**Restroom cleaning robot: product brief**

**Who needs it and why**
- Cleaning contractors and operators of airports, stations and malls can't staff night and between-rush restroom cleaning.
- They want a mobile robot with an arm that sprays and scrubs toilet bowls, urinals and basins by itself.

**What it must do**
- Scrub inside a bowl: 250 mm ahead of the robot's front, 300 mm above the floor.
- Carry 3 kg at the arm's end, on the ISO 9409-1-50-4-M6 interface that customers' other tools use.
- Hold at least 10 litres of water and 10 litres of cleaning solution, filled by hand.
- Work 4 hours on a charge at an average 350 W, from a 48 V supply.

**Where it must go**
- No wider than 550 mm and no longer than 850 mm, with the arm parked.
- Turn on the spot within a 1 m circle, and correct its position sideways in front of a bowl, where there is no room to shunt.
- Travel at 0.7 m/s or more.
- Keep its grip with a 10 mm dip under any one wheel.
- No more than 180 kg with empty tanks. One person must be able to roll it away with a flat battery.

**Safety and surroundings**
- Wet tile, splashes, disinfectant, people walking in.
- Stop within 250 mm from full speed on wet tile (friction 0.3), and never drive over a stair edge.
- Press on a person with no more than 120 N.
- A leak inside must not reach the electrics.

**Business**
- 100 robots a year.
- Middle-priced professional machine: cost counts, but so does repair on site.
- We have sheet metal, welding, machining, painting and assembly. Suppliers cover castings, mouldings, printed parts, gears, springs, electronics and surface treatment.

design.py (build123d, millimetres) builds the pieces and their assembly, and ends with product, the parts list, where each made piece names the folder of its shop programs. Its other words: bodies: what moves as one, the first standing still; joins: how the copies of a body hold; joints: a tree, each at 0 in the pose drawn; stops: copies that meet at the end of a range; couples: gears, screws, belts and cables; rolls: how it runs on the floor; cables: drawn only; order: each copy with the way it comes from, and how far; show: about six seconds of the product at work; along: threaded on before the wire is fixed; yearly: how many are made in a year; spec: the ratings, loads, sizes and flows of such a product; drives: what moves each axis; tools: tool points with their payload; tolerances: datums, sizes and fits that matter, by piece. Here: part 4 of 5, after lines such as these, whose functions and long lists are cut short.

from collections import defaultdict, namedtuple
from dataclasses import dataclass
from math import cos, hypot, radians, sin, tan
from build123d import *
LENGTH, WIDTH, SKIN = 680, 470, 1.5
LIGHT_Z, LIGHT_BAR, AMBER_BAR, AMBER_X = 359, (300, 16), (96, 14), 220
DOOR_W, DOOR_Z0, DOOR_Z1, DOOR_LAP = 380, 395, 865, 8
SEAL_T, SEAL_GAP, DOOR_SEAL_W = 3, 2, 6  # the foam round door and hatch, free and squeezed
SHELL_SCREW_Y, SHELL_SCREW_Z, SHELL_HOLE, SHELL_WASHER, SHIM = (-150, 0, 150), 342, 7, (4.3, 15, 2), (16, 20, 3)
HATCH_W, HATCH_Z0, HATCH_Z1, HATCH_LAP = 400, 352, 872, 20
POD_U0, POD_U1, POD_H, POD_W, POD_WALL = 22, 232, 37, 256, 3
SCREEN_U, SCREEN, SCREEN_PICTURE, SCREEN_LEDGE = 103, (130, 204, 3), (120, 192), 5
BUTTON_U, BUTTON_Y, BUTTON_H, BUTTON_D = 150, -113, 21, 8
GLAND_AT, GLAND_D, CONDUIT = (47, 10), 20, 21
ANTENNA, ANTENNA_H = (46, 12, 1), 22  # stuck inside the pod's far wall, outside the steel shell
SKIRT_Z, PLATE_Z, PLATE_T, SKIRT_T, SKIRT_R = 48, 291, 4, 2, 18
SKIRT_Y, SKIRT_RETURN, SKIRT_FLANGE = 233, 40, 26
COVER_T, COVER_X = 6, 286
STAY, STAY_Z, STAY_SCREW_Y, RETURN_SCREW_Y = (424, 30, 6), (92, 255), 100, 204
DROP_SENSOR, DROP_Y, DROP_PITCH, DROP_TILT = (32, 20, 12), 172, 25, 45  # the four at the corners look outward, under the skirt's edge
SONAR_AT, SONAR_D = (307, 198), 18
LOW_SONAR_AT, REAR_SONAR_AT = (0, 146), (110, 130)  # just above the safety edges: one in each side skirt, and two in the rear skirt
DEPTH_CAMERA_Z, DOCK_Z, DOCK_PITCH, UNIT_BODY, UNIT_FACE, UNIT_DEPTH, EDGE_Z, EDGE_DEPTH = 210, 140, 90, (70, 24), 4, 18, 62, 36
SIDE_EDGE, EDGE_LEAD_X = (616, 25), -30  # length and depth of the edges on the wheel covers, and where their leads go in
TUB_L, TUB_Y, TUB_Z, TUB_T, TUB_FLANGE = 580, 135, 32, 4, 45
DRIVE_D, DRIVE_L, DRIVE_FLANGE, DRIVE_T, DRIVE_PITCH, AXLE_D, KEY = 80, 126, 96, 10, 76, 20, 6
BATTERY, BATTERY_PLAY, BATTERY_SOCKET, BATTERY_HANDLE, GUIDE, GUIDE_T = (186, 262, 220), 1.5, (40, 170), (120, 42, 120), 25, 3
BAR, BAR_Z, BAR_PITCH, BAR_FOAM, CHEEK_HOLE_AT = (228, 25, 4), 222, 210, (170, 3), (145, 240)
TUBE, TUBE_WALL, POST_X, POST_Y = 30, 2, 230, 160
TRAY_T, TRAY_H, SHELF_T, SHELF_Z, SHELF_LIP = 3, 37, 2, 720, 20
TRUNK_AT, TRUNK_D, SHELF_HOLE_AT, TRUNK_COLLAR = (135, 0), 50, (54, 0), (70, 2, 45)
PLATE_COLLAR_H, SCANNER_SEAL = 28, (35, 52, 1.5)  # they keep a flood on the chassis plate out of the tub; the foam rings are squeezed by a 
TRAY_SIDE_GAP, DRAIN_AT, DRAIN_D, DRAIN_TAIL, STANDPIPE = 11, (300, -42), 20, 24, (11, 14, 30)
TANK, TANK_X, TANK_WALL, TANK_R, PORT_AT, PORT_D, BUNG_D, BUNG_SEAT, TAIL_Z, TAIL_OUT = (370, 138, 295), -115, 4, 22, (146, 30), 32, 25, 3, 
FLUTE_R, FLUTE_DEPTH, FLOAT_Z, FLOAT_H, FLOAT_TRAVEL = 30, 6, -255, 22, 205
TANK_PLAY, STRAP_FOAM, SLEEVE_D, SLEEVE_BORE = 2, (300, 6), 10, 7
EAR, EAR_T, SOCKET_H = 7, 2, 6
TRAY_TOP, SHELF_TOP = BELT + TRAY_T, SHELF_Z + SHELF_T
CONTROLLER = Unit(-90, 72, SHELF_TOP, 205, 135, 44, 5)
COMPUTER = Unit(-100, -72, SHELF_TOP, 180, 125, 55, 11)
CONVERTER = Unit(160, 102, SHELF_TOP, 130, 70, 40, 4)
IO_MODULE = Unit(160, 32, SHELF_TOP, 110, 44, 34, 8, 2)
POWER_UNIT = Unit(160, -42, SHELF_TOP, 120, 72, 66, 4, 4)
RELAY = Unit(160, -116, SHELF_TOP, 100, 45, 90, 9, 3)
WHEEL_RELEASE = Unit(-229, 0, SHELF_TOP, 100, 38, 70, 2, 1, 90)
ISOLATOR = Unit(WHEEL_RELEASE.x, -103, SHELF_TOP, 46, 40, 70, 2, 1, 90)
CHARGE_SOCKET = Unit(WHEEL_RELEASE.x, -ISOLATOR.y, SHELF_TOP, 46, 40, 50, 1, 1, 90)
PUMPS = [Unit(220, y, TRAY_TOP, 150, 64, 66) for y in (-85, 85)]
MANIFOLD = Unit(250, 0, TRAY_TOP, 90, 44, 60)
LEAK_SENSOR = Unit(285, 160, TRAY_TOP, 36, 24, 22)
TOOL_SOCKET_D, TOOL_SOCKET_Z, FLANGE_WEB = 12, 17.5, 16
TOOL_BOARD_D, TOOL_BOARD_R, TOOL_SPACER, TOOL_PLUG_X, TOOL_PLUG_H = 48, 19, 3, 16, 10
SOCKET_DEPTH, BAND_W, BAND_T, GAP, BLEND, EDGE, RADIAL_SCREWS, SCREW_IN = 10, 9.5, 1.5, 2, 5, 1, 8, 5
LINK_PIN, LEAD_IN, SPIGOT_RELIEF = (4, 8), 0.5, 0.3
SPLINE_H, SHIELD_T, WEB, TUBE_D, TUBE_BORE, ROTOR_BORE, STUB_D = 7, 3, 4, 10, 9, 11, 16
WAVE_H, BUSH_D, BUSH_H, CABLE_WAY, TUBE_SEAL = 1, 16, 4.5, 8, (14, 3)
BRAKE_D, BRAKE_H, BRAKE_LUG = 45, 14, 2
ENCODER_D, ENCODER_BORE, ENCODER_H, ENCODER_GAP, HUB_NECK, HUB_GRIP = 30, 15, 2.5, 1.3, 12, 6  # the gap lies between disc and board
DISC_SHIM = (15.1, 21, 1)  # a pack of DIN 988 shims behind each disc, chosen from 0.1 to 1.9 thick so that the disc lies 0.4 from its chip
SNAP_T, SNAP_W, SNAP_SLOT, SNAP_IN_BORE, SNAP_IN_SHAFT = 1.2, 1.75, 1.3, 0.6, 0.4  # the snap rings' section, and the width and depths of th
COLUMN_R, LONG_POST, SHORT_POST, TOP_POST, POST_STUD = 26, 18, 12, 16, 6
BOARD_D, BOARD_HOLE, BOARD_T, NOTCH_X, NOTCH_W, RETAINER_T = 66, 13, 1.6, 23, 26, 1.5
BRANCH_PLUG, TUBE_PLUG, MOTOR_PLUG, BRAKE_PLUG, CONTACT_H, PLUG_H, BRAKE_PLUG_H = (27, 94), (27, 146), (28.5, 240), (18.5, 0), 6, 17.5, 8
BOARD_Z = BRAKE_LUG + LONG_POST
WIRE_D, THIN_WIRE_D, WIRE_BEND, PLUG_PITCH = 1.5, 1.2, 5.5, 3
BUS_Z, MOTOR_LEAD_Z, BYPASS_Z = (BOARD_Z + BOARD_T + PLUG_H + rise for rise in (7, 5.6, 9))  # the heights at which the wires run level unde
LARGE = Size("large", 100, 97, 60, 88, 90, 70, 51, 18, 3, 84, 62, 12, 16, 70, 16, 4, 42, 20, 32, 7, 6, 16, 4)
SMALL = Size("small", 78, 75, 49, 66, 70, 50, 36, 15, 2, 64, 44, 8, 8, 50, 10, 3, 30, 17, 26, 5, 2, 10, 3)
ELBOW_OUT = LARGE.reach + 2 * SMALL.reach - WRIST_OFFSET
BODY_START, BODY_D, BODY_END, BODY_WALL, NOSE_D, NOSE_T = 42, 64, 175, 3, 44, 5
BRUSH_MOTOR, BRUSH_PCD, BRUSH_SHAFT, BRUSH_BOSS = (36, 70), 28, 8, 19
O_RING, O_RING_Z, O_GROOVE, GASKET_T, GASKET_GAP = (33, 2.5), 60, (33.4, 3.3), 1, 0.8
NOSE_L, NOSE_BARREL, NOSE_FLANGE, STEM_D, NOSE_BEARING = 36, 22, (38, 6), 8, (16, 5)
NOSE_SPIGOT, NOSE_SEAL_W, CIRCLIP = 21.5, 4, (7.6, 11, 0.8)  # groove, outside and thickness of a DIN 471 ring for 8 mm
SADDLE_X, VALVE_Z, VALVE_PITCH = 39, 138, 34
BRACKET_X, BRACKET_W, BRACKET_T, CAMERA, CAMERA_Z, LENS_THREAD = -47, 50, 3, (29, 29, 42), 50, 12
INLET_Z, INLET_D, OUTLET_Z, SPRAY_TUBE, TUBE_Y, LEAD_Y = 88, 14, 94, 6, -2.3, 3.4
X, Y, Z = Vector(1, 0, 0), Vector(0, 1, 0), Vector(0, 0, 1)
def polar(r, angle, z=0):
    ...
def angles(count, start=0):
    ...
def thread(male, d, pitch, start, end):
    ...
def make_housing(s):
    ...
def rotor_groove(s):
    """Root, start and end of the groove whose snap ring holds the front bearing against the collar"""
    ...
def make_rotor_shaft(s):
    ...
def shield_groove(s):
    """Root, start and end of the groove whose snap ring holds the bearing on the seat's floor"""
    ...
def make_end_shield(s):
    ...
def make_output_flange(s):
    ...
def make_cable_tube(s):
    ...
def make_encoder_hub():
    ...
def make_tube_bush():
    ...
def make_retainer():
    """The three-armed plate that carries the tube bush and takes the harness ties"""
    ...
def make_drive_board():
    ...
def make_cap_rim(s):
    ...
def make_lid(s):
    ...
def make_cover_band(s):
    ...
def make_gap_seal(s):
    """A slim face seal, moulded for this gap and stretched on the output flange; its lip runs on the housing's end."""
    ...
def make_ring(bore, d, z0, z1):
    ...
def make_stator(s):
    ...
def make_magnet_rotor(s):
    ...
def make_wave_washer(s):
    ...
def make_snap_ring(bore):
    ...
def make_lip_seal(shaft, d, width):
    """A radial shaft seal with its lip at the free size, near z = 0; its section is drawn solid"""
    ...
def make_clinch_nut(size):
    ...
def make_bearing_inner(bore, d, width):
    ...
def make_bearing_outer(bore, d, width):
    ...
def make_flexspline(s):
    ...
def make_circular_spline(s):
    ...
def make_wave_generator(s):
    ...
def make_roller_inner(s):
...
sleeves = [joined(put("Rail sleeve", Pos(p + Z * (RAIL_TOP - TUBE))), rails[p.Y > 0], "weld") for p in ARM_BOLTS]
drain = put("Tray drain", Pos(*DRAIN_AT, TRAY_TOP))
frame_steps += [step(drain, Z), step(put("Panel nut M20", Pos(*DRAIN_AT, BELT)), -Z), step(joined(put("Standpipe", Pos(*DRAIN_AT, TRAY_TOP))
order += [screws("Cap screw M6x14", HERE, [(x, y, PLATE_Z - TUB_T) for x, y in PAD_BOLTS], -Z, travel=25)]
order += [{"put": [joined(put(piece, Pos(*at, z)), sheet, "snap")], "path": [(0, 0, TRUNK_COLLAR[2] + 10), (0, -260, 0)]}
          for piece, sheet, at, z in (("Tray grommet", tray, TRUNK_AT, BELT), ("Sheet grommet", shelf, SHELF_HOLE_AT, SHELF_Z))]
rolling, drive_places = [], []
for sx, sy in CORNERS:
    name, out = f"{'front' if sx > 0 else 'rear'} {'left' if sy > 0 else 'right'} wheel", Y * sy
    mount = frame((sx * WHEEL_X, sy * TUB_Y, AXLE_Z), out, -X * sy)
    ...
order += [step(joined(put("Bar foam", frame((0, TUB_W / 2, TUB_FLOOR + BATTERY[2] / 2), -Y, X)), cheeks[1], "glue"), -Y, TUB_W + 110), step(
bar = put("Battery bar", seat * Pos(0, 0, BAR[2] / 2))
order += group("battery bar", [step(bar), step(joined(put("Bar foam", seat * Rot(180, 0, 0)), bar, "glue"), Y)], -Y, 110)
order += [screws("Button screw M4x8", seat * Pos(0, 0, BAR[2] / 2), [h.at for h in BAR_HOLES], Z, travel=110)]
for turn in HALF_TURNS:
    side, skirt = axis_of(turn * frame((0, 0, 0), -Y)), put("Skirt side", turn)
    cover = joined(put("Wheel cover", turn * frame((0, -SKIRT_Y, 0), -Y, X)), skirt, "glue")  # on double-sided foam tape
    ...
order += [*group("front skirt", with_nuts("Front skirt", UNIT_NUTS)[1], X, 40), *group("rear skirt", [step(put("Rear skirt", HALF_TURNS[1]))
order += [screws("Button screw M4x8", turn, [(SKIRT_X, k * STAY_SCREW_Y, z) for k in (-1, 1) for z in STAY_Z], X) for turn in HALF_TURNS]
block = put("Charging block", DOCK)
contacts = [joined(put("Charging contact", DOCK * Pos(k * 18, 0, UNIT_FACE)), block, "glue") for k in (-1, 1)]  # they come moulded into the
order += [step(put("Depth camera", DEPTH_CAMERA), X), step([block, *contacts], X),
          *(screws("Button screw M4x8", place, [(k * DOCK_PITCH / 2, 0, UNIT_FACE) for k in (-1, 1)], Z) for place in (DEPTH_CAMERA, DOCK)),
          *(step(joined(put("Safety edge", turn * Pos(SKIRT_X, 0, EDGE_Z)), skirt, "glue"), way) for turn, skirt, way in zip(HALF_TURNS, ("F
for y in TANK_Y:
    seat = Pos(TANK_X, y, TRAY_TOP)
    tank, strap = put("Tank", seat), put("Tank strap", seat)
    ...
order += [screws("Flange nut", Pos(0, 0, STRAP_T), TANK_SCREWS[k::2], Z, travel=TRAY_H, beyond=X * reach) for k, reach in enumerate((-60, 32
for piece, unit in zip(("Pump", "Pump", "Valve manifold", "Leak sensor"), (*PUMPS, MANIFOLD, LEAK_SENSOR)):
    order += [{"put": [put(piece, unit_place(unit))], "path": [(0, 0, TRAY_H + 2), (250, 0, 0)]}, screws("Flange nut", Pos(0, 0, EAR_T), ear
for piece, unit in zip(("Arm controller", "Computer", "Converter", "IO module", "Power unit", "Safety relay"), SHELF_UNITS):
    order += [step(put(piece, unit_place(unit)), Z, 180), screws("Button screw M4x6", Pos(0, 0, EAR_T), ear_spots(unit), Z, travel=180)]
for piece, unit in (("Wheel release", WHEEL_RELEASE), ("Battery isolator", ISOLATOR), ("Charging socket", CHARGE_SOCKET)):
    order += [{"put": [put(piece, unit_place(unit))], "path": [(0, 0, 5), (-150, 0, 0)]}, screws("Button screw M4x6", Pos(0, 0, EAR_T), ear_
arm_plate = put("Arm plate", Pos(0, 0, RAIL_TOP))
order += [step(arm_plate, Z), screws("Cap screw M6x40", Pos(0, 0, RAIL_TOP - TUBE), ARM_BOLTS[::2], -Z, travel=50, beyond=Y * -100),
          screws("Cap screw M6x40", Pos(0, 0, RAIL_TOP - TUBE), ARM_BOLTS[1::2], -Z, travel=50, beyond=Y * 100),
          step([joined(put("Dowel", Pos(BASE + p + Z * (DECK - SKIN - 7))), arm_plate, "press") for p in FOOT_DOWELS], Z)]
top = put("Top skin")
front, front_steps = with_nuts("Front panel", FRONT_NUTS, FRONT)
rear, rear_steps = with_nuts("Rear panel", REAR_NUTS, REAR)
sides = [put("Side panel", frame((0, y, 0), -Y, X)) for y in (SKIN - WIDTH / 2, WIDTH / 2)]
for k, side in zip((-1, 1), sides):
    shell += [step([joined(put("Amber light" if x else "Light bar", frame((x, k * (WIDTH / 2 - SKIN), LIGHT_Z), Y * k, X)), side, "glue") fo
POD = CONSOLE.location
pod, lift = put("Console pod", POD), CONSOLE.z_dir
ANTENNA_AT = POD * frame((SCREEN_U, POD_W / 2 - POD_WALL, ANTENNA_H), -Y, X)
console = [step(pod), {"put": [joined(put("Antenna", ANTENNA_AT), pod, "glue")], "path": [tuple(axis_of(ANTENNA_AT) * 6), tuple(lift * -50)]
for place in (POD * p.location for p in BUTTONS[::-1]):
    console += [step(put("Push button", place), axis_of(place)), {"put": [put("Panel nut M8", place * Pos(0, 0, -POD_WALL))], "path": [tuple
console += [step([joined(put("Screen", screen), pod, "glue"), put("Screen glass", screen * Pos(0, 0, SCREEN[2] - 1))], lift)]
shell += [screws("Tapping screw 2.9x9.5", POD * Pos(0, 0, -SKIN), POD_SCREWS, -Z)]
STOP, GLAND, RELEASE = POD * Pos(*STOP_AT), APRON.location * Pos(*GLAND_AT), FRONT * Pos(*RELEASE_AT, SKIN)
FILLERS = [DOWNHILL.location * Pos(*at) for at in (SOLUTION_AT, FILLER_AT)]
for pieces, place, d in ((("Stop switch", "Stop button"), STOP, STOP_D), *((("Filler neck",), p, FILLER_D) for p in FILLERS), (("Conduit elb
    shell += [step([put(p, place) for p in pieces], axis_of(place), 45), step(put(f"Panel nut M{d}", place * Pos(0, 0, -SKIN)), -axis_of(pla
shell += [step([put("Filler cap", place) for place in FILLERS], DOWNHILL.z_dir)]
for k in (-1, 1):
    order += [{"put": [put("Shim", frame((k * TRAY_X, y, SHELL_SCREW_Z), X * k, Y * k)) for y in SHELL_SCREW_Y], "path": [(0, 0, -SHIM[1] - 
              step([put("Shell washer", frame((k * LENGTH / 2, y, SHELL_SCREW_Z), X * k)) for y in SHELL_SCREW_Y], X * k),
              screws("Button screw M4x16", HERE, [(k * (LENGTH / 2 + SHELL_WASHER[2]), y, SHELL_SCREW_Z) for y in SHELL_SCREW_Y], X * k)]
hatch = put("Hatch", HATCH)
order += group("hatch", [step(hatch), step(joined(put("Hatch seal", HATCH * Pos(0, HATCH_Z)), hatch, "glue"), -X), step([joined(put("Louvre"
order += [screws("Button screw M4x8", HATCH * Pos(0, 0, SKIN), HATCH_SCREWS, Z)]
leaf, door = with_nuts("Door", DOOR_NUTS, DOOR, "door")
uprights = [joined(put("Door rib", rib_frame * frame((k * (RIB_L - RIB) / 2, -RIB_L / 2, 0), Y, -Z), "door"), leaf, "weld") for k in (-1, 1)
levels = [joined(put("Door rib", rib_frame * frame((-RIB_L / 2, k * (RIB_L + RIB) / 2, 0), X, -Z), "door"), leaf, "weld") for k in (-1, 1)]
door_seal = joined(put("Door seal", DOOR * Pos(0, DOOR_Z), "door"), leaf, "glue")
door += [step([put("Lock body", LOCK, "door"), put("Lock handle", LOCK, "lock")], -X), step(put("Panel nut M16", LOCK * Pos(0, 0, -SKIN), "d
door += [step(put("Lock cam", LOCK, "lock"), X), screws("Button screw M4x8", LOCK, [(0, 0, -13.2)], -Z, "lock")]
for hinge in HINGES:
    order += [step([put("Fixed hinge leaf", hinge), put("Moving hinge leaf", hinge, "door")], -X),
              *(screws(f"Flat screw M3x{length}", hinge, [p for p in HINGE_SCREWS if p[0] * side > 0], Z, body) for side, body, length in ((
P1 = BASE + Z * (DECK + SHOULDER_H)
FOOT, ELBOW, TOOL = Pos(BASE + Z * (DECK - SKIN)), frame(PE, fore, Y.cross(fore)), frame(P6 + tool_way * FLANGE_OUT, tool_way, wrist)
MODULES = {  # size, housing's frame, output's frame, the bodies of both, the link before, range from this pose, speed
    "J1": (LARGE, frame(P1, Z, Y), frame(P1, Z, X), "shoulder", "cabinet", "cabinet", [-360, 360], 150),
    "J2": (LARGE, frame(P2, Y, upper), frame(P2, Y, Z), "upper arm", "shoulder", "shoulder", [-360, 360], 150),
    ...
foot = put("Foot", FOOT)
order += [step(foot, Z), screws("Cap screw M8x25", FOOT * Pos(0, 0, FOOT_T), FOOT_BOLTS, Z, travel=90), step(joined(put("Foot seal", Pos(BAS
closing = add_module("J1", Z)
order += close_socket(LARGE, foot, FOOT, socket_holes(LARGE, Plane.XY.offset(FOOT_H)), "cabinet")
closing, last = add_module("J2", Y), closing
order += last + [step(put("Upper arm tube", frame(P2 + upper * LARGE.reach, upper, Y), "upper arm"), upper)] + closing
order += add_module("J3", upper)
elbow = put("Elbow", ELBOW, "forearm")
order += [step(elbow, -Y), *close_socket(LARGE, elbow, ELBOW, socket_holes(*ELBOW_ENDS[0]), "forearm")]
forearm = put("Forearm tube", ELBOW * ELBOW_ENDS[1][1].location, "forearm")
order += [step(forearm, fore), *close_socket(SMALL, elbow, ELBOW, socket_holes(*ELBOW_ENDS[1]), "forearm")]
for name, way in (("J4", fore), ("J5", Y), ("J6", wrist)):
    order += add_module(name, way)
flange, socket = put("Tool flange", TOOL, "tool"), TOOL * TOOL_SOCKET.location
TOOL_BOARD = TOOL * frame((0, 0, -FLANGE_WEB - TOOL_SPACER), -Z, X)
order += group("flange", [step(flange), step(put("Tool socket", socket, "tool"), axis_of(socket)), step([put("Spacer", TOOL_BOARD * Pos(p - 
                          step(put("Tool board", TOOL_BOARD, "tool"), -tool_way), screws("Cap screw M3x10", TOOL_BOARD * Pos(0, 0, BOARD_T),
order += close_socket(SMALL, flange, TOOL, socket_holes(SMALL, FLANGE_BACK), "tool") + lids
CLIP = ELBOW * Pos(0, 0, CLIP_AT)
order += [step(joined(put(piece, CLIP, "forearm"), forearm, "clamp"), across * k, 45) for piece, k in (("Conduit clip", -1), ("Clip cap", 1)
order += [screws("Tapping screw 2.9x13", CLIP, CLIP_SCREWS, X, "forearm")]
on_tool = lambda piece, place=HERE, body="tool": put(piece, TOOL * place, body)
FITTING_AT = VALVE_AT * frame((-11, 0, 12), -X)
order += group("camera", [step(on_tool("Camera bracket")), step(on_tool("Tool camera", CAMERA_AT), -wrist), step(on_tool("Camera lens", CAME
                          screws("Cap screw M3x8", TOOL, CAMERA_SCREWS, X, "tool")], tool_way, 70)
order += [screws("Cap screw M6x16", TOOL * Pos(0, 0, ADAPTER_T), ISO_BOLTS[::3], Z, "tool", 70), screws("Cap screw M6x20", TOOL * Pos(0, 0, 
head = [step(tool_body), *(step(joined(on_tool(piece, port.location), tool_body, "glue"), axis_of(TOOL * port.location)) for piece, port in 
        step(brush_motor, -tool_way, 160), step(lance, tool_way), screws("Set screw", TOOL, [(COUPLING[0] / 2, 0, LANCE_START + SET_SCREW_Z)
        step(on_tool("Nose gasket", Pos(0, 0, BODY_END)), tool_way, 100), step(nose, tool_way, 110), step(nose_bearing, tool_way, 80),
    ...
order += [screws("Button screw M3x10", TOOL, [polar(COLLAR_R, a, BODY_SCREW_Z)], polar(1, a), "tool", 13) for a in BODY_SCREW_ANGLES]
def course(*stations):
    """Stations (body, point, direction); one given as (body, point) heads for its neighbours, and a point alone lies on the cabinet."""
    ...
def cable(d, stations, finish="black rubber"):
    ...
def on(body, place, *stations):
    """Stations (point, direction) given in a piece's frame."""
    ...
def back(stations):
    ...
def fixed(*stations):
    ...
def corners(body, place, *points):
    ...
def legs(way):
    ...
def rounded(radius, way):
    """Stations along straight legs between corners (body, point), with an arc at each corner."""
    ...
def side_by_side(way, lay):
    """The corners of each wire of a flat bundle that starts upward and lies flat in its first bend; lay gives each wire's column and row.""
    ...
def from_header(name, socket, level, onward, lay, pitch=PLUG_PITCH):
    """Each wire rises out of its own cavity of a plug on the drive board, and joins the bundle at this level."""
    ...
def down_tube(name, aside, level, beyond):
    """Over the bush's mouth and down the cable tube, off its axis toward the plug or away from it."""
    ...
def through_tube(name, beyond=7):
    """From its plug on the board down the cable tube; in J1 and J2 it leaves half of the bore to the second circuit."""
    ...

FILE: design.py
def through_branch(name):
    """From its plug on the board round the standoff, down through the notch and past the stator's sleeve to the branch."""
    s, case, _, body = MODULES[name][:4]
    b, notch, pocket = s.bulkhead, Vector(NOTCH_X + 5, 8), Vector(s.stator / 2 + 6.3, 7)
    return from_header(name, BRANCH_PLUG, BUS_Z, corners(body, case, (6, 14.5, b + BUS_Z), notch + Z * (b + BUS_Z), notch + Z * (b + BOARD_Z - 2), pocket + Z * (b + 4), pocket), BUS_LAY)


def bypass(name, beyond=7):
    """The second circuit: up the cable tube, over the board and down beside it, opposite the tube's plug."""
    s, case, _, body = MODULES[name][:4]
    b, angle, beside, pocket = s.bulkhead, TUBE_PLUG[1] + 180, BOARD_D / 2 + 5, s.stator / 2 + 7
    onward = corners(body, case, *(polar(r, angle, z) for r, z in ((beside, b + BYPASS_Z), (beside, b + BOARD_Z), (pocket, b + 4), (pocket, 0))))
    return side_by_side(down_tube(name, -WIRE_D, BYPASS_Z, beyond)[::-1] + onward, POWER_LAY)


def reverse(wires):
    return [wire[::-1] for wire in wires]


def harness(kinds, *runs):
    """One wire of each kind, through runs that follow each other."""
    for (d, finish), *parts in zip(kinds, *runs):
        cable(d, rounded(WIRE_BEND, sum(parts, [])), finish)


RED, ORANGE, YELLOW, BLUE = "#c0281e plastic", "#d8601c plastic", "yellow plastic", "#2050c0 plastic"
POWER_LAY, BUS_LAY = ([(k - (columns - 1) / 2, row) for k in range(columns) for row in (0.5, -0.5)] for columns in (3, 4))
POWER, CAN = [(WIRE_D, RED), (WIRE_D, "black rubber")] * 3, [(THIN_WIRE_D, YELLOW), (THIN_WIRE_D, "green plastic")]
free_sockets = {unit: [(unit_place(unit) * place * Pos(0, 0, unit.height + SOCKET_H)).position for place in socket_grid(unit)] for unit in (*SHELF_UNITS, LEAK_SENSOR)}
free_slots = {8: [Vector(), *(polar(8.2, a) for a in angles(6))], 4: [polar(14.5, a) for a in angles(20)], 3: [polar(18.3, a) for a in angles(32)]}
BEND_DIAMETERS, UNDER_RAIL = 3.5, RAIL_TOP - TUBE - 8


def take(free, near):
    """The free socket or slot that lies nearest."""
    return free.pop(min(range(len(free)), key=lambda k: (free[k] - near).length))


def plug(unit, d, near=(*SHELF_HOLE_AT, SHELF_TOP)):
    """Up out of a socket of its own."""
    p = take(free_sockets[unit], Vector(near))
    return fixed((p, Z), (p + Z * 4 * d, Z))


def riser(d, source, low=True):
    """A place of its own in the trunk, on the side that the lead comes from: up through chassis plate, tray and shelf."""
    off = take(free_slots[d], Vector(source.X, source.Y) - Vector(TRUNK_AT))
    foot, head = Vector(TRUNK_AT) + off, Vector(SHELF_HOLE_AT) + off
    return fixed(*[(foot + Z * PLATE_Z, Z), (foot + Z * (TRAY_TOP + TRUNK_COLLAR[2]), Z)] * low, ((100 + off.X, off.Y, 560), Z), (head + Z * (SHELF_Z - 5), Z), (head + Z * (SHELF_Z + 40), Z))


def arch(d, p, q, rise=0):
    """Up from p, level, and down to q."""
    level = max(p.Z, q.Z) + BEND_DIAMETERS * d + 4 + rise
    return rounded(BEND_DIAMETERS * d, corners("cabinet", HERE, p, (p.X, p.Y, level), (q.X, q.Y, level), q))


def to_shelf(d, stations, unit, finish="black rubber", low=True):
    """Up the trunk, and level under the cross rail to a socket."""
    up = riser(d, stations[-1][1], low)
    cable(d, stations + up[:-1] + arch(d, up[-1][1], take(free_sockets[unit], up[-1][1])), finish)


def jumper(d, a, b, finish="black rubber", rise=10):
    cable(d, arch(d, take(free_sockets[a], Vector(b[:3])), take(free_sockets[b], Vector(a[:3])), rise), finish)


def from_shell(d, start, unit, *between):
    cable(d, [*start, *between, *back(plug(unit, d, between[-1] if between else start[-1][1]))])


def from_controller(lay):
    """Up out of a socket of the arm controller, to run level under the rails."""
    p = take(free_sockets[CONTROLLER], BASE)
    return [wire[:2] for wire in side_by_side(corners("cabinet", HERE, p, (p.X, p.Y, UNDER_RAIL), BASE + Z * UNDER_RAIL), lay)]


# arm
INTO_CABINET = P1.Z + LARGE.end - WEB - UNDER_RAIL
harness(POWER + CAN, from_controller(BUS_LAY), reverse(through_tube("J1", INTO_CABINET)))
harness(POWER + CAN, through_branch("J1"), reverse(through_tube("J2")))
harness(POWER, from_controller(POWER_LAY), bypass("J1", INTO_CABINET), bypass("J2"), reverse(through_branch("J3")))
harness(CAN, through_branch("J2")[-2:], reverse(through_branch("J3")[-2:]))
harness(POWER + CAN, through_tube("J3", ELBOW_OUT - WEB + GAP), reverse(through_branch("J4")))
harness(POWER + CAN, through_tube("J4"), reverse(through_branch("J5")))
harness(POWER + CAN, through_tube("J5"), reverse(through_branch("J6")))
tool_lead = [through_tube("J6", -20)[k] for k in (0, 5, 6, 7)]
harness([(THIN_WIRE_D, RED), (THIN_WIRE_D, "black rubber"), *CAN], tool_lead,
        [corners("tool", TOOL_BOARD, (0.7 * x, 0, BOARD_T + TOOL_PLUG_H + 6), (x, 0, BOARD_T + TOOL_PLUG_H)) for x in (-3.75, -1.25, 1.25, 3.75)])
body, start = tool_lead[0][1]
cable(2.8, [(body, start + legs(tool_lead[0])[1] * k) for k in (8, 18)])  # the tool's fuse in its sleeve
cable(3, on("tool", TOOL_BOARD, ((TOOL_PLUG_X, 0, BOARD_T + TOOL_PLUG_H), Z), ((TOOL_PLUG_X + 5, 0, BOARD_T + TOOL_PLUG_H + 3), X)) + on("tool", TOOL, (TOOL_SOCKET.origin - X * 9, X)))
for name, (s, case, _, body, *_) in MODULES.items():
    b, sleeve, low, notch = s.bulkhead, s.stator / 2 + 4, s.bulkhead_under - 3, Vector(NOTCH_X + 5, -8)
    to_stator = corners(body, case, (2, -14, b + MOTOR_LEAD_Z), notch + Z * (b + MOTOR_LEAD_Z), notch + Z * (b + BOARD_Z - 2), (sleeve + 3.5, 0, b + 3), (sleeve + 3.5, 0, low), (sleeve - 6, 0, low))
    harness([(WIRE_D, finish) for finish in (RED, YELLOW, BLUE)], from_header(name, MOTOR_PLUG, MOTOR_LEAD_Z, to_stator, [(k, 0) for k in (-1, 0, 1)]))
    level, out = BOARD_Z + BOARD_T + BRAKE_PLUG_H + 6, BRAKE_PLUG[0] + 12
    harness([(THIN_WIRE_D, BLUE)] * 2, from_header(name, BRAKE_PLUG, level, corners(body, case, (out, 0, b + level), (out, 0, b + 8), (BRAKE_D / 2, 0, b + 8)), [(-0.5, 0), (0.5, 0)], 2))

# tool
FORK = ((44, LEAD_Y, 74), (0.4, 0, 1))
cable(4, on("tool", TOOL, (TOOL_SOCKET.origin + X * 9, X), ((58, 0, -8), Z), ((38, 0, 30), (-0.6, 0, 1)), ((30, 2, 50), Z), FORK, ((OUTLET.origin.X + 3, LEAD_Y, OUTLET_Z), -X),
            ((OUTLET.origin.X - 8, LEAD_Y, OUTLET_Z), -X), ((14, 7, OUTLET_Z - 2), -X), ((6, 8, BODY_END - NOSE_T - BRUSH_MOTOR[1]), Z)))
cable(3, on("tool", TOOL, FORK, ((61, 4, 108), (0.1, 0, 1)), ((SADDLE_X + 23, 0, VALVE_Z - 7), Z)))

# the conduit, with a loop of slack on each side of the forearm's clip; the camera lead leaves its tail through a sealed branch at the tool
CONDUIT_WAY = course(*on("cabinet", GLAND, ((0, 10 - GLAND_OUT, GLAND_RISE), -Y)), (104, -100, 934), (102, -170, 934), (135, -204, 932), ("shoulder", (183, -214, 962)), ("shoulder", (196, -216, 1028)),
                     ("upper arm", (163, -206, 1083)), ("upper arm", (89, -196, 1126)), ("upper arm", (0, -190, 1156)), ("forearm", (-66, -166, 1180)), ("forearm", (CLIP * Pos(CLIP_EYE)).position, (-0.5, 0.3, 1)),
                     ("forearm", (-143, -100, 1272)), ("forearm", (-178, -62, 1316)), ("wrist 1", (-163, -26, 1340)), ("wrist 1", (-116, 8, 1333)), ("wrist 1", (-62, 36, 1308)), ("wrist 2", (10, 30, 1300), (1, -0.1, 0)))
TAIL_WAY = course(CONDUIT_WAY[-1], ("wrist 2", (52, -20, 1318)), *on("tool", TOOL, ((-14, -40, 20), (-0.2, 0, 1))), *on("tool", TOOL * INLET.location, ((0, INLET_OUT - 10, INLET_RISE), -Y)))
cable(CONDUIT, CONDUIT_WAY)
cable(INLET_D, TAIL_WAY)
body, step_down, way = CONDUIT_WAY[-1]
cable(CONDUIT + 2, [(body, step_down + way * k * 6, way) for k in (-1, 1)])  # the reducing cuff
# Inside, the conduit goes on down past the shelf and ends over the tray, so that a leak of the spray tube can't reach the electrics
INSIDE_WAY = fixed(((275, 0, 480), Z), ((275, 0, 680), Z), ((270, 0, 790), Z), ((185, 5, 852), -X)) + on("cabinet", GLAND, ((0, 0, -22), Z), ((0, 0, -10), Z))
cable(CONDUIT, INSIDE_WAY)
beside_tube = [(body, p + way.cross(Z).normalized() * 4.6, way) for body, p, way in CONDUIT_WAY + TAIL_WAY[1:2]]
up = riser(3, INSIDE_WAY[0][1], False)
cable(3, arch(3, take(free_sockets[COMPUTER], up[-1][1]), up[-1][1]) + back(up[:-1]) + fixed(((200, 5, 440), X)) + [(body, p + Y * 4.6, way) for body, p, way in INSIDE_WAY[:-1]] + on("cabinet", GLAND, ((-4.6, 0, 8), Z)) + beside_tube
      + on("tool", TOOL, ((-18, -38, 4), (-0.8, 0.2, 1)), ((BRACKET_X - 4, -24, 6), (-1, 1, 0)), ((BRACKET_X - CAMERA[0] / 2, 0, CAMERA_Z - CAMERA[2] / 2 - 7), Z)))

# chassis
OVER_BATTERY = TUB_FLOOR + BATTERY[2] + 14
for k, finish, unit in ((-1, ORANGE, ISOLATOR), (1, "black rubber", POWER_UNIT)):
    x, face, loop, (hole_x, hole_z) = BATTERY_SOCKET[0] + 6 * k, BATTERY_Y - BATTERY[1] / 2 - 14, -190 + 6 * k, CHEEK_HOLE_AT
    way = corners("cabinet", HERE, (x, face, BATTERY_SOCKET[1]), (x, loop, BATTERY_SOCKET[1]), (hole_x - 6 * k, loop, hole_z), (hole_x - 6 * k, -60, hole_z))
    to_shelf(8, rounded(BEND_DIAMETERS * 8, way), unit, finish)
to_shelf(8, fixed(((SKIRT_X - UNIT_DEPTH, 0, DOCK_Z), -X), ((240, 6, 190), (-1, 0, 0.8))), POWER_UNIT, ORANGE)
for carrier, mount in drive_places:
    p = (mount * Pos(0, DRIVE_D / 2 - 1, -47)).position
    rear_run = [((x, p.Y * share, OVER_BATTERY - 4.5), X) for x, share in ((-120, 0.5), (TRUNK_AT[0] - 35, 0.06))] if p.X < 0 else []
    to_shelf(8, on(carrier, HERE, (p, Z), (p + Z * 30, Z)) + fixed(*rear_run), POWER_UNIT)


def inward(p, z, lane):
    """From a corner through the cheek's notch at height z, and along a lane over the battery to the trunk."""
    k, j = p.X / abs(p.X), p.Y / abs(p.Y)
    return [((k * 310, j * TUB_Y, z), -Y * j), ((k * 240, j * lane, OVER_BATTERY), -X * k), ((TRUNK_AT[0] + 40 * k, j * lane / 2, OVER_BATTERY), -X * k)]


def over_wheel(k, x, y, z):
    """From a side skirt up its inside and over the wheel to the relay; the plug comes off with the skirt."""
    inside = 24 - SKIRT_Y
    way = corners("cabinet", HALF_TURNS[k < 0], (x, y, z), (x, inside, z), (x, inside, 265), (270, -215, 265), (305, -190, 205), (305, -100, 205))
    to_shelf(3, rounded(BEND_DIAMETERS * 3, way) + fixed(*inward(way[-1][1], 205, 22)[1:]), RELAY, YELLOW)


for k, place in zip((1, -1), scanner_places):
    for d, unit, finish, aside in ((4, COMPUTER, "black rubber", -2), (3, RELAY, YELLOW, 2)):
        p = place.position + X * aside
        to_shelf(d, fixed((p, -Z), (p - Z * 30, -Z), *inward(p, 220 + 2 * aside, 14 + 2 * aside)), unit, finish)
    p = Vector(SONAR_AT[0] * k, -(SKIRT_Y - 12) * k, SONAR_AT[1])
    to_shelf(3, fixed((p, Y * k), *inward(p, 215, 18)), RELAY, YELLOW)
    over_wheel(k, LOW_SONAR_AT[0], 12 - SKIRT_Y, LOW_SONAR_AT[1])
for p in REAR_SONARS:
    p = Vector(12 - p.X, p.Y, p.Z)
    to_shelf(3, fixed((p, X), (p + Vector(30, 0, 40), Z), *inward(p, p.Z, 38)[1:]), RELAY, YELLOW)
for place in places["Drop sensor"]:
    start = on("cabinet", place, *(((0, DROP_SENSOR[1] / 2 + y, DROP_SENSOR[2] / 2), Y) for y in (0, 45)))
    p = start[0][1]
    if place in LOOKOUTS.values():  # over the cheek's leg
        _, p, way = on("cabinet", place, ((-8 * p.Y / abs(p.Y), DROP_SENSOR[1] / 2, DROP_SENSOR[2] / 2), Y))[0]
        bend = p + way * 15
        start = rounded(BEND_DIAMETERS * 3, corners("cabinet", HERE, p, bend, (bend.X, 0.7 * bend.Y, bend.Z)))
    to_shelf(3, start + fixed(*inward(p, p.Z, 30)[1:]), RELAY, YELLOW)
to_shelf(4, fixed(((SKIRT_X - UNIT_DEPTH, 0, DEPTH_CAMERA_Z), -X), ((220, 0, 230), (-1, 0, 0.4))), COMPUTER)
to_shelf(3, fixed(((SKIRT_X, 0, EDGE_Z), -X), ((STAY_X - 8, 0, EDGE_Z), -X), ((290, -5, 110), Z), ((220, -10, 200), (-1, 0, 0.8))), RELAY, YELLOW)

# shelf and shell
jumper(8, ISOLATOR, POWER_UNIT, ORANGE, 22)
jumper(8, CHARGE_SOCKET, POWER_UNIT, ORANGE, 12)
jumper(6, POWER_UNIT, CONVERTER, ORANGE)
jumper(10, POWER_UNIT, CONTROLLER, ORANGE)
jumper(4, RELAY, POWER_UNIT, YELLOW, 0)
jumper(3, RELAY, IO_MODULE, YELLOW)
jumper(4, RELAY, CONTROLLER, YELLOW, 5)
jumper(3, RELAY, WHEEL_RELEASE, YELLOW)
jumper(4, POWER_UNIT, WHEEL_RELEASE)
jumper(3, CONVERTER, RELAY, rise=15)
jumper(4, CONVERTER, COMPUTER)
jumper(4, CONVERTER, IO_MODULE)
for unit in (CONTROLLER, IO_MODULE, POWER_UNIT, RELAY):
    jumper(3, COMPUTER, unit, BLUE)
from_shell(5, on("cabinet", POD, ((SCREEN_U, 0, POD_H - SCREEN[2] - 14), -Z), ((SCREEN_U, 0, -30), -Z)), COMPUTER)
way = corners("cabinet", ANTENNA_AT, *(Z * (ANTENNA[2] + out) for out in (0, 8))) + corners("cabinet", POD, (SCREEN_U, 100, 10), (SCREEN_U, 12, 10), (SCREEN_U, 12, -30))
from_shell(3, rounded(BEND_DIAMETERS * 3, way), COMPUTER)
for button, unit in zip(BUTTONS, (IO_MODULE, POWER_UNIT)):
    from_shell(3, on("cabinet", POD * button.location, ((0, 0, -POD_WALL - 4), -Z)) + on("cabinet", POD, ((SCREEN_U + 30, -70, 10), (-0.4, 1, 0)), ((SCREEN_U + 12, -12, -10), -Z)),
               unit, (0, unit.y / 2, 915), (92, unit.y, 900), (140, unit.y, 845))
from_shell(4, on("cabinet", STOP, ((0, 0, -38), -Z), ((0, 4, -55), -Z)), RELAY, (0, -120, 910), (120, -116, 880))
from_shell(3, on("cabinet", RELEASE, ((0, 0, -POD_WALL - 4), -Z), ((0, 0, -20), -Z)), POWER_UNIT, (280, 170, 835), (230, 30, 835))

for k in (-1, 1):
    y, z = k * (WIDTH / 2 - SKIN - 4), LIGHT_Z + LIGHT_BAR[1] / 2
    for x, _ in LIGHTS[1:]:
        cable(3, arch(3, Vector(x, y, z), Vector(x / 2, y, z)))
    from_shell(3, fixed(((80, y, z), Z), ((90, 205 * k, 450), Z), ((100, 175 * k, 800), Z), ((130, 120 * k, 840), -Y * k)), IO_MODULE)

# water and cleaning solution: filler, tank, pump, manifold, spray tube through the conduit, spray valve
VALVE_TOP = MANIFOLD.z + MANIFOLD.height + 6
for y, pump, filler, k in zip(TANK_Y, PUMPS, FILLERS, (-1, 1)):
    mouth, tail = (Vector(TANK_X, y, TRAY_TOP + TAIL_Z) + p for p in PORTS)
    port, down = Vector(pump.x, pump.y, pump.z + pump.height + 10), (filler * Pos(-20, 0, -80)).position.X
    cable(26, on("cabinet", filler, ((0, 0, -30), -Z)) + fixed(((down, 203, 850), -Z), ((down, 200, 760), -Z), (mouth + Vector(130, 0.4 * (200 - mouth.Y), 14), (-1, (mouth.Y - 200) / 130, -0.2)), (mouth + X * TAIL_OUT, -X)), "white plastic")
    cable(12, fixed((tail, Z), (tail + Vector(42, 0, 38), X), (tail + X * 84, -Z), (port - X * 62, -Z)), "white plastic")
    cable(8, fixed((port - X * 38, Z), ((215, 55 * k, 440), (1, -k, 0)), ((MANIFOLD.x + 14 * k, 17 * k, MANIFOLD.z + 26), -Z)), "white plastic")
    to_shelf(4, fixed(((pump.x + pump.length / 2, pump.y, pump.z + 34), X), ((315, pump.y, 400), Z), ((220, 30 * k, 480), (-1, 0, 0.6))), IO_MODULE, low=False)
    to_shelf(3, fixed(((MANIFOLD.x + k * MANIFOLD.length / 4, 0, VALVE_TOP), Z), ((MANIFOLD.x + k * MANIFOLD.length / 4 - 10, 12 * k, VALVE_TOP + 40), (-1, 0, 1))), IO_MODULE, low=False)
    sender = tail + Vector(-12, 0, BUNG_SEAT + 3 - TAIL_Z)
    up = riser(3, sender, False)
    cable(3, fixed((sender, Z), ((40, tail.Y / 2, 690), (0.3, -k, 0.2))) + up[1:2] + arch(3, up[-1][1], take(free_sockets[IO_MODULE], up[-1][1])))
to_shelf(3, plug(LEAK_SENSOR, 3) + fixed(((260, 110, 470), (-1, -1, 0.6))), IO_MODULE, low=False)
cable(SPRAY_TUBE, fixed(((MANIFOLD.x, 0, MANIFOLD.z + 38), Z)) + INSIDE_WAY + on("cabinet", GLAND, ((0, 0, 6), Z)) + CONDUIT_WAY + TAIL_WAY[1:]
      + on("tool", TOOL * INLET.location, ((0, 0, -2), -Z)) + on("tool", TOOL, ((2, -8, OUTLET_Z - 2), X), *(((OUTLET.origin.X + x, TUBE_Y, OUTLET_Z), X) for x in (-8, 3))) + on("tool", TOOL * FITTING_AT, ((0, 0, 13), -Z), ((0, 0, 3), -Z)),
      "white plastic")
cable(18, fixed(((*DRAIN_AT, TRAY_TOP - DRAIN_TAIL), -Z), ((*DRAIN_AT, TUB_FLOOR), -Z)), "white plastic")  # the tray's drain hose ends open over the floor, ahead of the tub

# the safety edges at the sides and the rear
for k in (1, -1):
    over_wheel(k, EDGE_LEAD_X, -SKIRT_Y - COVER_T, EDGE_Z)
way = corners("cabinet", HERE, (-SKIRT_X, 0, EDGE_Z), (-308, 0, EDGE_Z), (-308, 0, OVER_BATTERY), (TRUNK_AT[0] - 40, 0, OVER_BATTERY))
to_shelf(3, rounded(BEND_DIAMETERS * 3, way), RELAY, YELLOW)


def copies(piece, shape):
    return [place * shape for place in places[piece]]


if __name__ == "__main__":
    assembly = Compound(children=[
        *copies("Chassis floor", make_chassis_floor()),  # Chassis floor
        *copies("Chassis cheek", make_chassis_cheek()),  # Chassis cheek
        *copies("Far cheek", make_chassis_cheek(far=True)),  # Far cheek
        *copies("Battery guide", make_battery_guide()),  # Battery guide
        *copies("Pivot bulkhead", make_pivot_bulkhead()),  # Pivot bulkhead
        *copies("Rocker web", make_rocker_web()),  # Rocker web
        *copies("Rocker end", make_rocker_end()),  # Rocker end
        *copies("Pivot pin", make_pivot_pin()),  # Pivot pin
        *copies("Chassis plate", make_chassis_plate()),  # Chassis plate
        *copies("Skirt stay", make_flat_bar(STAY, STAY_HOLES)),  # Skirt stay
        *copies("Battery bar", make_flat_bar(BAR, BAR_HOLES)),  # Battery bar
        *copies("Tank strap", make_strap()),  # Tank strap
        *copies("Skirt side", make_skirt_side()),  # Skirt side
        *copies("Front skirt", make_skirt_end(True)),  # Front skirt
        *copies("Rear skirt", make_skirt_end(False)),  # Rear skirt
        *copies("Plate collar", make_ring(TRUNK_COLLAR[0] - 2 * TRUNK_COLLAR[1], TRUNK_COLLAR[0], 0, PLATE_COLLAR_H)),  # Plate collar
        *copies("Wheel cover", make_wheel_cover()),  # Wheel cover
        *copies("Drip tray", make_drip_tray()),  # Drip tray
        *copies("Trunk collar", make_trunk_collar()),  # Trunk collar
        *copies("Post", make_frame_tube(POST_L, VENT_HOLES)),  # Post
        *copies("Post pad", make_post_pad()),  # Post pad
        *copies("Side rail", make_frame_tube(RAIL_L, RAIL_HOLES)),  # Side rail
        *copies("Cross rail", make_frame_tube(CROSS_L, VENT_HOLES)),  # Cross rail
        *copies("Rail sleeve", make_ring(SLEEVE_BORE, SLEEVE_D, 0, TUBE)),  # Rail sleeve
        *copies("Tank divider", make_tank_divider()),  # Tank divider
        *copies("Shelf", make_shelf()),  # Shelf
        *copies("Arm plate", make_arm_plate()),  # Arm plate
        *copies("Tank", make_tank()),  # Tank
        *copies("Side panel", make_side_panel()),  # Side panel
        *copies("Top skin", make_top_skin()),  # Top skin
        *copies("Front panel", make_front_panel()),  # Front panel
        *copies("Rear panel", make_rear_panel()),  # Rear panel
        *copies("Door", make_door()),  # Door
        *copies("Door rib", make_door_rib()),  # Door rib
        *copies("Hatch", make_hatch()),  # Hatch
        *copies("Console pod", make_console_pod()),  # Console pod
        *copies("Foot", make_foot()),  # Foot
        *copies("Foot seal", make_foot_seal()),  # Foot seal
        *copies("Upper arm tube", make_upper_arm()),  # Upper arm tube
        *copies("Elbow", make_elbow()),  # Elbow
        *copies("Forearm tube", make_forearm()),  # Forearm tube
        *copies("Tool flange", make_tool_flange()),  # Tool flange
        *copies("Retaining plate", make_retainer()),  # Retaining plate
        *copies("Encoder hub", make_encoder_hub()),  # Encoder hub
        *copies("Drive board", make_drive_board()),  # Drive board
        *copies("Tool board", make_tool_board()),  # Tool board
        *copies("Tool adapter", make_tool_adapter()),  # Tool adapter
        *copies("Tool body", make_tool_body()),  # Tool body
        *copies("Camera bracket", make_camera_bracket()),  # Camera bracket
        *copies("Lance", make_lance()),  # Lance
        *copies("Nose", make_nose()),  # Nose
        *copies("Nose gasket", make_nose_gasket()),  # Nose gasket
        *copies("Outlet bush", make_outlet_bush()),  # Outlet bush
        *copies("Side cover", make_side_cover()),  # Side cover
        *copies("Cover gasket", make_side_cover(gasket=True)),  # Cover gasket
        *copies("Large housing", make_housing(LARGE)),  # Large housing
        *copies("Large rotor shaft", make_rotor_shaft(LARGE)),  # Large rotor shaft
        *copies("Large end shield", make_end_shield(LARGE)),  # Large end shield
        *copies("Large output flange", make_output_flange(LARGE)),  # Large output flange
        *copies("Large cable tube", make_cable_tube(LARGE)),  # Large cable tube
        *copies("Large cap rim", make_cap_rim(LARGE)),  # Large cap rim
        *copies("Large lid", make_lid(LARGE)),  # Large lid
        *copies("Large cover band", make_cover_band(LARGE)),  # Large cover band
        *copies("Large stator", make_stator(LARGE)),  # Large stator
        *copies("Large magnet rotor", make_magnet_rotor(LARGE)),  # Large magnet rotor
        *copies("Large bearing inner ring", make_bearing_inner(LARGE.journal, LARGE.bearing, LARGE.bearing_w)),  # Large bearing inner ring
        *copies("Large bearing outer ring", make_bearing_outer(LARGE.journal, LARGE.bearing, LARGE.bearing_w)),  # Large bearing outer ring
        *copies("Large wave washer", make_wave_washer(LARGE)),  # Large wave washer
        *copies("Large bore snap ring", make_snap_ring(shield_groove(LARGE)[0] - 2 * SNAP_W)),  # Large bore snap ring
        *copies("Large shaft snap ring", make_snap_ring(rotor_groove(LARGE)[0])),  # Large shaft snap ring
        *copies("Large wave generator", make_wave_generator(LARGE)),  # Large wave generator
        *copies("Large flexspline", make_flexspline(LARGE)),  # Large flexspline
        *copies("Large circular spline", make_circular_spline(LARGE)),  # Large circular spline
        *copies("Large roller inner ring", make_roller_inner(LARGE)),  # Large roller inner ring
        *copies("Large roller outer ring", make_roller_outer(LARGE)),  # Large roller outer ring
        *copies("Large gap seal", make_gap_seal(LARGE)),  # Large gap seal
        *copies("Large shaft seal", make_lip_seal(LARGE.journal, LARGE.seal, LARGE.seal_w)),  # Large shaft seal
        *copies("Small housing", make_housing(SMALL)),  # Small housing
        *copies("Small rotor shaft", make_rotor_shaft(SMALL)),  # Small rotor shaft
        *copies("Small end shield", make_end_shield(SMALL)),  # Small end shield
        *copies("Small output flange", make_output_flange(SMALL)),  # Small output flange
        *copies("Small cable tube", make_cable_tube(SMALL)),  # Small cable tube
        *copies("Small cap rim", make_cap_rim(SMALL)),  # Small cap rim
        *copies("Small lid", make_lid(SMALL)),  # Small lid
        *copies("Small cover band", make_cover_band(SMALL)),  # Small cover band
        *copies("Small stator", make_stator(SMALL)),  # Small stator
        *copies("Small magnet rotor", make_magnet_rotor(SMALL)),  # Small magnet rotor
        *copies("Small bearing inner ring", make_bearing_inner(SMALL.journal, SMALL.bearing, SMALL.bearing_w)),  # Small bearing inner ring
        *copies("Small bearing outer ring", make_bearing_outer(SMALL.journal, SMALL.bearing, SMALL.bearing_w)),  # Small bearing outer ring
        *copies("Small wave washer", make_wave_washer(SMALL)),  # Small wave washer
        *copies("Small bore snap ring", make_snap_ring(shield_groove(SMALL)[0] - 2 * SNAP_W)),  # Small bore snap ring
        *copies("Small shaft snap ring", make_snap_ring(rotor_groove(SMALL)[0])),  # Small shaft snap ring
        *copies("Small wave generator", make_wave_generator(SMALL)),  # Small wave generator
        *copies("Small flexspline", make_flexspline(SMALL)),  # Small flexspline
        *copies("Small circular spline", make_circular_spline(SMALL)),  # Small circular spline
        *copies("Small roller inner ring", make_roller_inner(SMALL)),  # Small roller inner ring
        *copies("Small roller outer ring", make_roller_outer(SMALL)),  # Small roller outer ring
        *copies("Small gap seal", make_gap_seal(SMALL)),  # Small gap seal
        *copies("Small shaft seal", make_lip_seal(SMALL.journal, SMALL.seal, SMALL.seal_w)),  # Small shaft seal
        *copies("Brake body", make_brake_body()),  # Brake body
        *copies("Brake disc", make_brake_disc()),  # Brake disc
        *copies("Wrist brake body", make_brake_body()),  # Wrist brake body
        *copies("Wrist brake disc", make_brake_disc()),  # Wrist brake disc
        *copies("Tube seal", make_lip_seal(TUBE_D, *TUBE_SEAL)),  # Tube seal
        *copies("Motor encoder ring", make_ring(ENCODER_BORE, ENCODER_D, 0, ENCODER_H)),  # Motor encoder ring
        *copies("Output encoder ring", make_ring(ENCODER_BORE, ENCODER_D, 0, ENCODER_H)),  # Output encoder ring
        *copies("Long standoff", make_standoff(LONG_POST)),  # Long standoff
        *copies("Short standoff", make_standoff(SHORT_POST)),  # Short standoff
        *copies("Top standoff", make_standoff(TOP_POST)),  # Top standoff
        *copies("Disc shim", make_ring(*DISC_SHIM[:2], 0, DISC_SHIM[2])),  # Disc shim
        *copies("Tube bush", make_tube_bush()),  # Tube bush
        *copies("Spacer", make_ring(3.2, 6, 0, TOOL_SPACER)),  # Spacer
        *copies("Tool socket", make_tool_socket()),  # Tool socket
        *copies("Conduit clip", make_clip_half(True)),  # Conduit clip
        *copies("Clip cap", make_clip_half(False)),  # Clip cap
        *copies("Conduit elbow", make_conduit_elbow()),  # Conduit elbow
        *copies("Inlet elbow", make_inlet_elbow()),  # Inlet elbow
        *copies("Brush motor", make_brush_motor()),  # Brush motor
        *copies("Brush shaft", make_brush_shaft()),  # Brush shaft
        *copies("Brush", make_brush()),  # Brush
        *copies("Nose bearing inner ring", make_bearing_inner(STEM_D, *NOSE_BEARING)),  # Nose bearing inner ring
        *copies("Nose bearing outer ring", make_bearing_outer(STEM_D, *NOSE_BEARING)),  # Nose bearing outer ring
        *copies("Nose seal", make_lip_seal(STEM_D, NOSE_BEARING[0], NOSE_SEAL_W)),  # Nose seal
        *copies("Circlip", make_circlip()),  # Circlip
        *copies("O-ring", make_o_ring(*O_RING)),  # O-ring
        *copies("Spray valve", make_spray_valve()),  # Spray valve
        *copies("Spray nozzle", make_nozzle()),  # Spray nozzle
        *copies("Tube fitting", make_tube_fitting()),  # Tube fitting
        *copies("Tool camera", make_camera()),  # Tool camera
        *copies("Camera lens", make_lens()),  # Camera lens
        *copies("Battery", make_battery()),  # Battery
        *copies("Bar foam", make_foam(*BAR_FOAM)),  # Bar foam
        *copies("Strap foam", make_foam(*STRAP_FOAM)),  # Strap foam
        *copies("Wheel drive", make_wheel_drive()),  # Wheel drive
        *copies("Wheel axle", make_wheel_axle()),  # Wheel axle
        *copies("Right hand wheel hub", make_wheel_hub(1)),  # Right hand wheel hub
        *copies("Left hand wheel hub", make_wheel_hub(-1)),  # Left hand wheel hub
        *copies("Wheel roller", make_roller()),  # Wheel roller
        *copies("Axle washer", make_ring(6.6, 32, 0, 3)),  # Axle washer
        *copies("Pivot bush", make_pivot_bush()),  # Pivot bush
        *copies("E-clip", make_e_clip()),  # E-clip
        *copies("Drop sensor", make_drop_sensor()),  # Drop sensor
        *copies("Laser scanner", make_scanner()),  # Laser scanner
        *copies("Scanner seal", make_ring(*SCANNER_SEAL[:2], 0, SCANNER_SEAL[2])),  # Scanner seal
        *copies("Ultrasonic sensor", make_panel_part(SONAR_D, 12, 22, 3)),  # Ultrasonic sensor
        *copies("Depth camera", make_skirt_unit()),  # Depth camera
        *copies("Charging block", make_skirt_unit()),  # Charging block
        *copies("Charging contact", make_contact()),  # Charging contact
        *copies("Safety edge", make_safety_edge(2 * (SKIRT_Y - SKIRT_R), EDGE_DEPTH)),  # Safety edge
        *copies("Side edge", make_safety_edge(*SIDE_EDGE)),  # Side edge
        *copies("Filler bung", make_filler_bung()),  # Filler bung
        *copies("Suction lance", make_suction_lance()),  # Suction lance
        *copies("Level float", make_ring(9.6, 22, FLOAT_Z, FLOAT_Z + FLOAT_H)),  # Level float
        *copies("Tank grommet", make_tank_grommet()),  # Tank grommet
        *copies("Tray drain", make_drain()),  # Tray drain
        *copies("Standpipe", make_standpipe()),  # Standpipe
        *copies("Weld stud", make_weld_stud()),  # Weld stud
        *copies("Flange nut", make_flange_nut()),  # Flange nut
        *copies("Blind nut", make_blind_nut()),  # Blind nut
        *copies("Leak sensor", make_case(LEAK_SENSOR)),  # Leak sensor
        *copies("Plate grommet", make_grommet(PLATE_T)),  # Plate grommet
        *copies("Tray grommet", make_grommet(TRAY_T)),  # Tray grommet
        *copies("Sheet grommet", make_grommet(SHELF_T)),  # Sheet grommet
        *copies("Pump", make_pump()),  # Pump
        *copies("Valve manifold", make_manifold()),  # Valve manifold
        *copies("Arm controller", make_case(CONTROLLER, 7)),  # Arm controller
        *copies("Computer", make_case(COMPUTER, 7)),  # Computer
        *copies("Converter", make_case(CONVERTER, 3)),  # Converter
        *copies("IO module", make_case(IO_MODULE)),  # IO module
        *copies("Power unit", make_case(POWER_UNIT)),  # Power unit
        *copies("Safety relay", make_case(RELAY)),  # Safety relay
        *copies("Wheel release", make_switch_case(WHEEL_RELEASE)),  # Wheel release
        *copies("Battery isolator", make_switch_case(ISOLATOR)),  # Battery isolator
        *copies("Charging socket", make_charging_socket()),  # Charging socket
        *copies("Antenna", make_antenna()),  # Antenna
        *copies("Light bar", make_light(*LIGHT_BAR)),  # Light bar
        *copies("Amber light", make_light(*AMBER_BAR)),  # Amber light
        *copies("Screen", make_screen()),  # Screen
        *copies("Screen glass", make_screen_glass()),  # Screen glass
        *copies("Push button", make_panel_part(BUTTON_D, POD_WALL + 4, 12, 4)),  # Push button
        *copies("Stop switch", make_stop_body()),  # Stop switch
        *copies("Stop button", make_stop_button()),  # Stop button
        *copies("Filler neck", make_filler_neck()),  # Filler neck
        *copies("Filler cap", make_filler_cap()),  # Filler cap
        *copies("Fixed hinge leaf", make_hinge_leaf(False)),  # Fixed hinge leaf
        *copies("Moving hinge leaf", make_hinge_leaf(True)),  # Moving hinge leaf
        *copies("Lock body", make_lock_body()),  # Lock body

        *copies("Lock handle", make_lock_handle()),  # Lock handle
        *copies("Lock cam", make_lock_cam()),  # Lock cam
        *copies("Door seal", make_seal_frame(DOOR_W, DOOR_Z1 - DOOR_Z0, DOOR_SEAL_W)),  # Door seal
        *copies("Hatch seal", make_seal_frame(HATCH_W, HATCH_H, HATCH_LAP - 2, HATCH_SCREWS)),  # Hatch seal
        *copies("Louvre", make_louvre()),  # Louvre
        *copies("Shell washer", make_ring(*SHELL_WASHER[:2], 0, SHELL_WASHER[2])),  # Shell washer
        *copies("Shim", make_shim()),  # Shim
        *copies("Panel nut M8", make_panel_nut(8)),  # Panel nut M8
        *copies("Panel nut M16", make_panel_nut(16)),  # Panel nut M16
        *copies("Panel nut M18", make_panel_nut(18)),  # Panel nut M18
        *copies("Panel nut M20", make_panel_nut(20)),  # Panel nut M20
        *copies("Panel nut M22", make_panel_nut(22)),  # Panel nut M22
        *copies("Panel nut M30", make_panel_nut(30)),  # Panel nut M30
        *copies("Clinch nut M3", make_clinch_nut(3)),  # Clinch nut M3
        *copies("Clinch nut M4", make_clinch_nut(4)),  # Clinch nut M4
        *copies("Clinch nut M6", make_clinch_nut(6)),  # Clinch nut M6
        *copies("Cap screw M3x8", make_cap_screw(3, 8)),  # Cap screw M3x8
        *copies("Cap screw M3x10", make_cap_screw(3, 10)),  # Cap screw M3x10
        *copies("Cap screw M3x16", make_cap_screw(3, 16)),  # Cap screw M3x16
        *copies("Cap screw M3x25", make_cap_screw(3, 25)),  # Cap screw M3x25
        *copies("Cap screw M3x30", make_cap_screw(3, 30)),  # Cap screw M3x30
        *copies("Cap screw M6x14", make_cap_screw(6, 14)),  # Cap screw M6x14
        *copies("Cap screw M6x16", make_cap_screw(6, 16)),  # Cap screw M6x16
        *copies("Cap screw M6x20", make_cap_screw(6, 20)),  # Cap screw M6x20
        *copies("Cap screw M6x40", make_cap_screw(6, 40)),  # Cap screw M6x40
        *copies("Cap screw M8x25", make_cap_screw(8, 25)),  # Cap screw M8x25
        *copies("Flat screw M3x8", make_flat_screw(3, 8)),  # Flat screw M3x8
        *copies("Flat screw M3x12", make_flat_screw(3, 12)),  # Flat screw M3x12
        *copies("Button screw M3x10", make_button_screw(3, 10)),  # Button screw M3x10
        *copies("Button screw M4x6", make_button_screw(4, 6)),  # Button screw M4x6
        *copies("Button screw M4x8", make_button_screw(4, 8)),  # Button screw M4x8
        *copies("Button screw M4x16", make_button_screw(4, 16)),  # Button screw M4x16
        *copies("Tapping screw 2.9x9.5", make_tapping_screw(9.5)),  # Tapping screw 2.9x9.5
        *copies("Tapping screw 2.9x13", make_tapping_screw(13)),  # Tapping screw 2.9x13
        *copies("Set screw", make_ring(0, 4, -5, 0)),  # Set screw
        *copies("Dowel", make_dowel(6, 14)),  # Dowel
        *copies("Link dowel", make_dowel(*LINK_PIN)),  # Link dowel
    ])

WHITE, GREEN, GREY, BLACK = "white paint", "#2fae3a paint", "light grey paint", "black paint"
WHITE_PLASTIC, DARK, BLACK_PLASTIC, BRIGHT, STAINLESS = "white plastic", "#3a3c42 plastic", "black plastic", "aluminium", "stainless steel"


def made(folder, material, finish):
    return {"folder": folder, "material": material, "finish": finish}


def bought(name, finish, grams, material="steel", tapped_holes=()):
    return {"bought": name, "finish": finish, "material": material, "grams": grams, **({"threads": list(tapped_holes)} if tapped_holes else {})}


def barrel_thread(d, length):
    return [thread(True, d, 1.5 if d > 18 else 1, (0, 0, 0), (0, 0, -length))]


def standoff_threads(length):
    return [thread(True, 3, 0.5, (0, 0, 0), (0, 0, -POST_STUD)), thread(False, 3, 0.5, (0, 0, length), (0, 0, length - 7))]


CAP_THREAD = thread(True, 34, 3, (0, 0, 3), (0, 0, 18))
pieces = {
    "Chassis floor": made("chassis_floor", "mild steel S235", BLACK),
    "Chassis cheek": made("chassis_cheek", "mild steel S235", BLACK),
    "Far cheek": made("far_cheek", "mild steel S235", BLACK),
    "Battery guide": made("battery_guide", "mild steel S235", BLACK),
    "Pivot bulkhead": made("pivot_bulkhead", "mild steel S235", BLACK),
    "Rocker web": made("rocker_web", "mild steel S235", BLACK),
    "Rocker end": made("rocker_end", "mild steel S235", BLACK),
    "Pivot pin": made("pivot_pin", "stainless steel 304", STAINLESS),
    "Chassis plate": made("chassis_plate", "mild steel S235", WHITE),
    "Skirt stay": made("skirt_stay", "mild steel S235", BLACK),
    "Battery bar": made("battery_bar", "mild steel S235", BLACK),
    "Tank strap": made("tank_strap", "stainless steel 304", STAINLESS),
    "Skirt side": made("skirt_side", "steel DC01", GREEN),
    "Front skirt": made("front_skirt", "steel DC01", GREEN),
    "Rear skirt": made("rear_skirt", "steel DC01", GREEN),
    "Plate collar": made("plate_collar", "mild steel S235", WHITE),
    "Wheel cover": made("wheel_cover", "ABS", WHITE_PLASTIC),
    "Drip tray": made("drip_tray", "mild steel S235", GREY),
    "Trunk collar": made("trunk_collar", "mild steel S235", GREY),
    "Post": made("post", "mild steel S235", GREY),
    "Post pad": made("post_pad", "mild steel S235", GREY),
    "Side rail": made("side_rail", "mild steel S235", GREY),
    "Cross rail": made("cross_rail", "mild steel S235", GREY),
    "Rail sleeve": made("rail_sleeve", "mild steel S235", GREY),
    "Tank divider": made("tank_divider", "mild steel S235", GREY),
    "Shelf": made("shelf", "mild steel S235", GREY),
    "Arm plate": made("arm_plate", "aluminium 6061-T6", BRIGHT),
    "Tank": made("tank", "HDPE", WHITE_PLASTIC),
    "Side panel": made("side_panel", "steel DC01", WHITE),
    "Top skin": made("top_skin", "steel DC01", WHITE),
    "Front panel": made("front_panel", "steel DC01", WHITE),
    "Rear panel": made("rear_panel", "steel DC01", WHITE),
    "Door": made("door", "steel DC01", WHITE),
    "Door rib": made("door_rib", "mild steel S235", WHITE),
    "Hatch": made("hatch", "steel DC01", WHITE),
    "Console pod": made("console_pod", "PA12", WHITE),
    "Foot": made("foot", "aluminium 6061-T6", BRIGHT),
    "Foot seal": made("foot_seal", "rubber EPDM", "black rubber"),
    "Upper arm tube": made("upper_arm_tube", "aluminium 6061-T6", WHITE),
    "Elbow": made("elbow", "aluminium A356", WHITE),
    "Forearm tube": made("forearm_tube", "aluminium 6061-T6", WHITE),
    "Tool flange": made("tool_flange", "aluminium 6061-T6", BRIGHT),
    "Retaining plate": made("retaining_plate", "aluminium 5052-H32", BRIGHT),
    "Encoder hub": made("encoder_hub", "aluminium 6061-T6", BRIGHT),
    "Tube bush": made("tube_bush", "acetal (POM)", WHITE_PLASTIC),
    "Drive board": made("drive_board", "FR4", "green plastic"),
    "Tool board": made("tool_board", "FR4", "green plastic"),
    "Tool adapter": made("tool_adapter", "aluminium 6061-T6", BLACK),
    "Tool body": made("tool_body", "PA12", WHITE),
    "Camera bracket": made("camera_bracket", "aluminium 5052-H32", BRIGHT),
    "Conduit clip": made("conduit_clip", "PA12", DARK),
    "Clip cap": made("clip_cap", "PA12", DARK),
    "Lance": made("lance", "stainless steel 316", "blackened steel"),
    "Nose": made("nose", "aluminium 6061-T6", WHITE),
    "Nose gasket": made("nose_gasket", "rubber EPDM", "black rubber"),
    "Side cover": made("side_cover", "aluminium 5052-H32", BRIGHT),
    "Cover gasket": made("cover_gasket", "rubber EPDM", "black rubber"),
    "Outlet bush": made("outlet_bush", "PA12", DARK),
    "Brake body": bought(BRAKE := "spring-applied power-off brake 45 mm, 0.9 N m, 24 V 5 W", "blackened steel", 105),
    "Brake disc": bought(BRAKE, "steel", 15),
    "Wrist brake body": bought(WRIST_BRAKE := "spring-applied power-off brake 45 mm, 0.3 N m, 24 V 3 W", "blackened steel", 105),
    "Wrist brake disc": bought(WRIST_BRAKE, "steel", 15),
    "Tube seal": bought("radial shaft seal 10 x 14 x 3, NBR", "black rubber", 1, "rubber NBR"),
    "Motor encoder ring": bought(DISC := "magnetic nonius disc 30 x 15 on a steel carrier, 32 and 31 pole pairs of 2.56 mm", "blackened steel", 8),
    "Output encoder ring": bought(DISC + ", calibrated", "blackened steel", 8),
    "Long standoff": bought("hexagon standoff M3 x 18, male-female", "brass", 4, "brass", standoff_threads(LONG_POST)),
    "Short standoff": bought("hexagon standoff M3 x 12, male-female", "brass", 2, "brass", standoff_threads(SHORT_POST)),
    "Top standoff": bought("hexagon standoff M3 x 16, male-female", "brass", 3, "brass", standoff_threads(TOP_POST)),
    "Disc shim": bought("pack of shim rings DIN 988, 15 x 21, chosen in steps of 0.1", "steel", 1.3),
    "Spacer": bought("round spacer 3.2 x 6 x 3", "brass", 0.5, "brass"),
    "Tool socket": bought("M12 panel socket, 12 pins, 30 V, 1.5 A a pin", "blackened steel", 12, "brass", barrel_thread(TOOL_SOCKET_D, 9)),
    "Conduit elbow": bought("conduit elbow fitting M20 for 21 mm conduit", BLACK_PLASTIC, 30, "PA6", barrel_thread(GLAND_D, 10)),
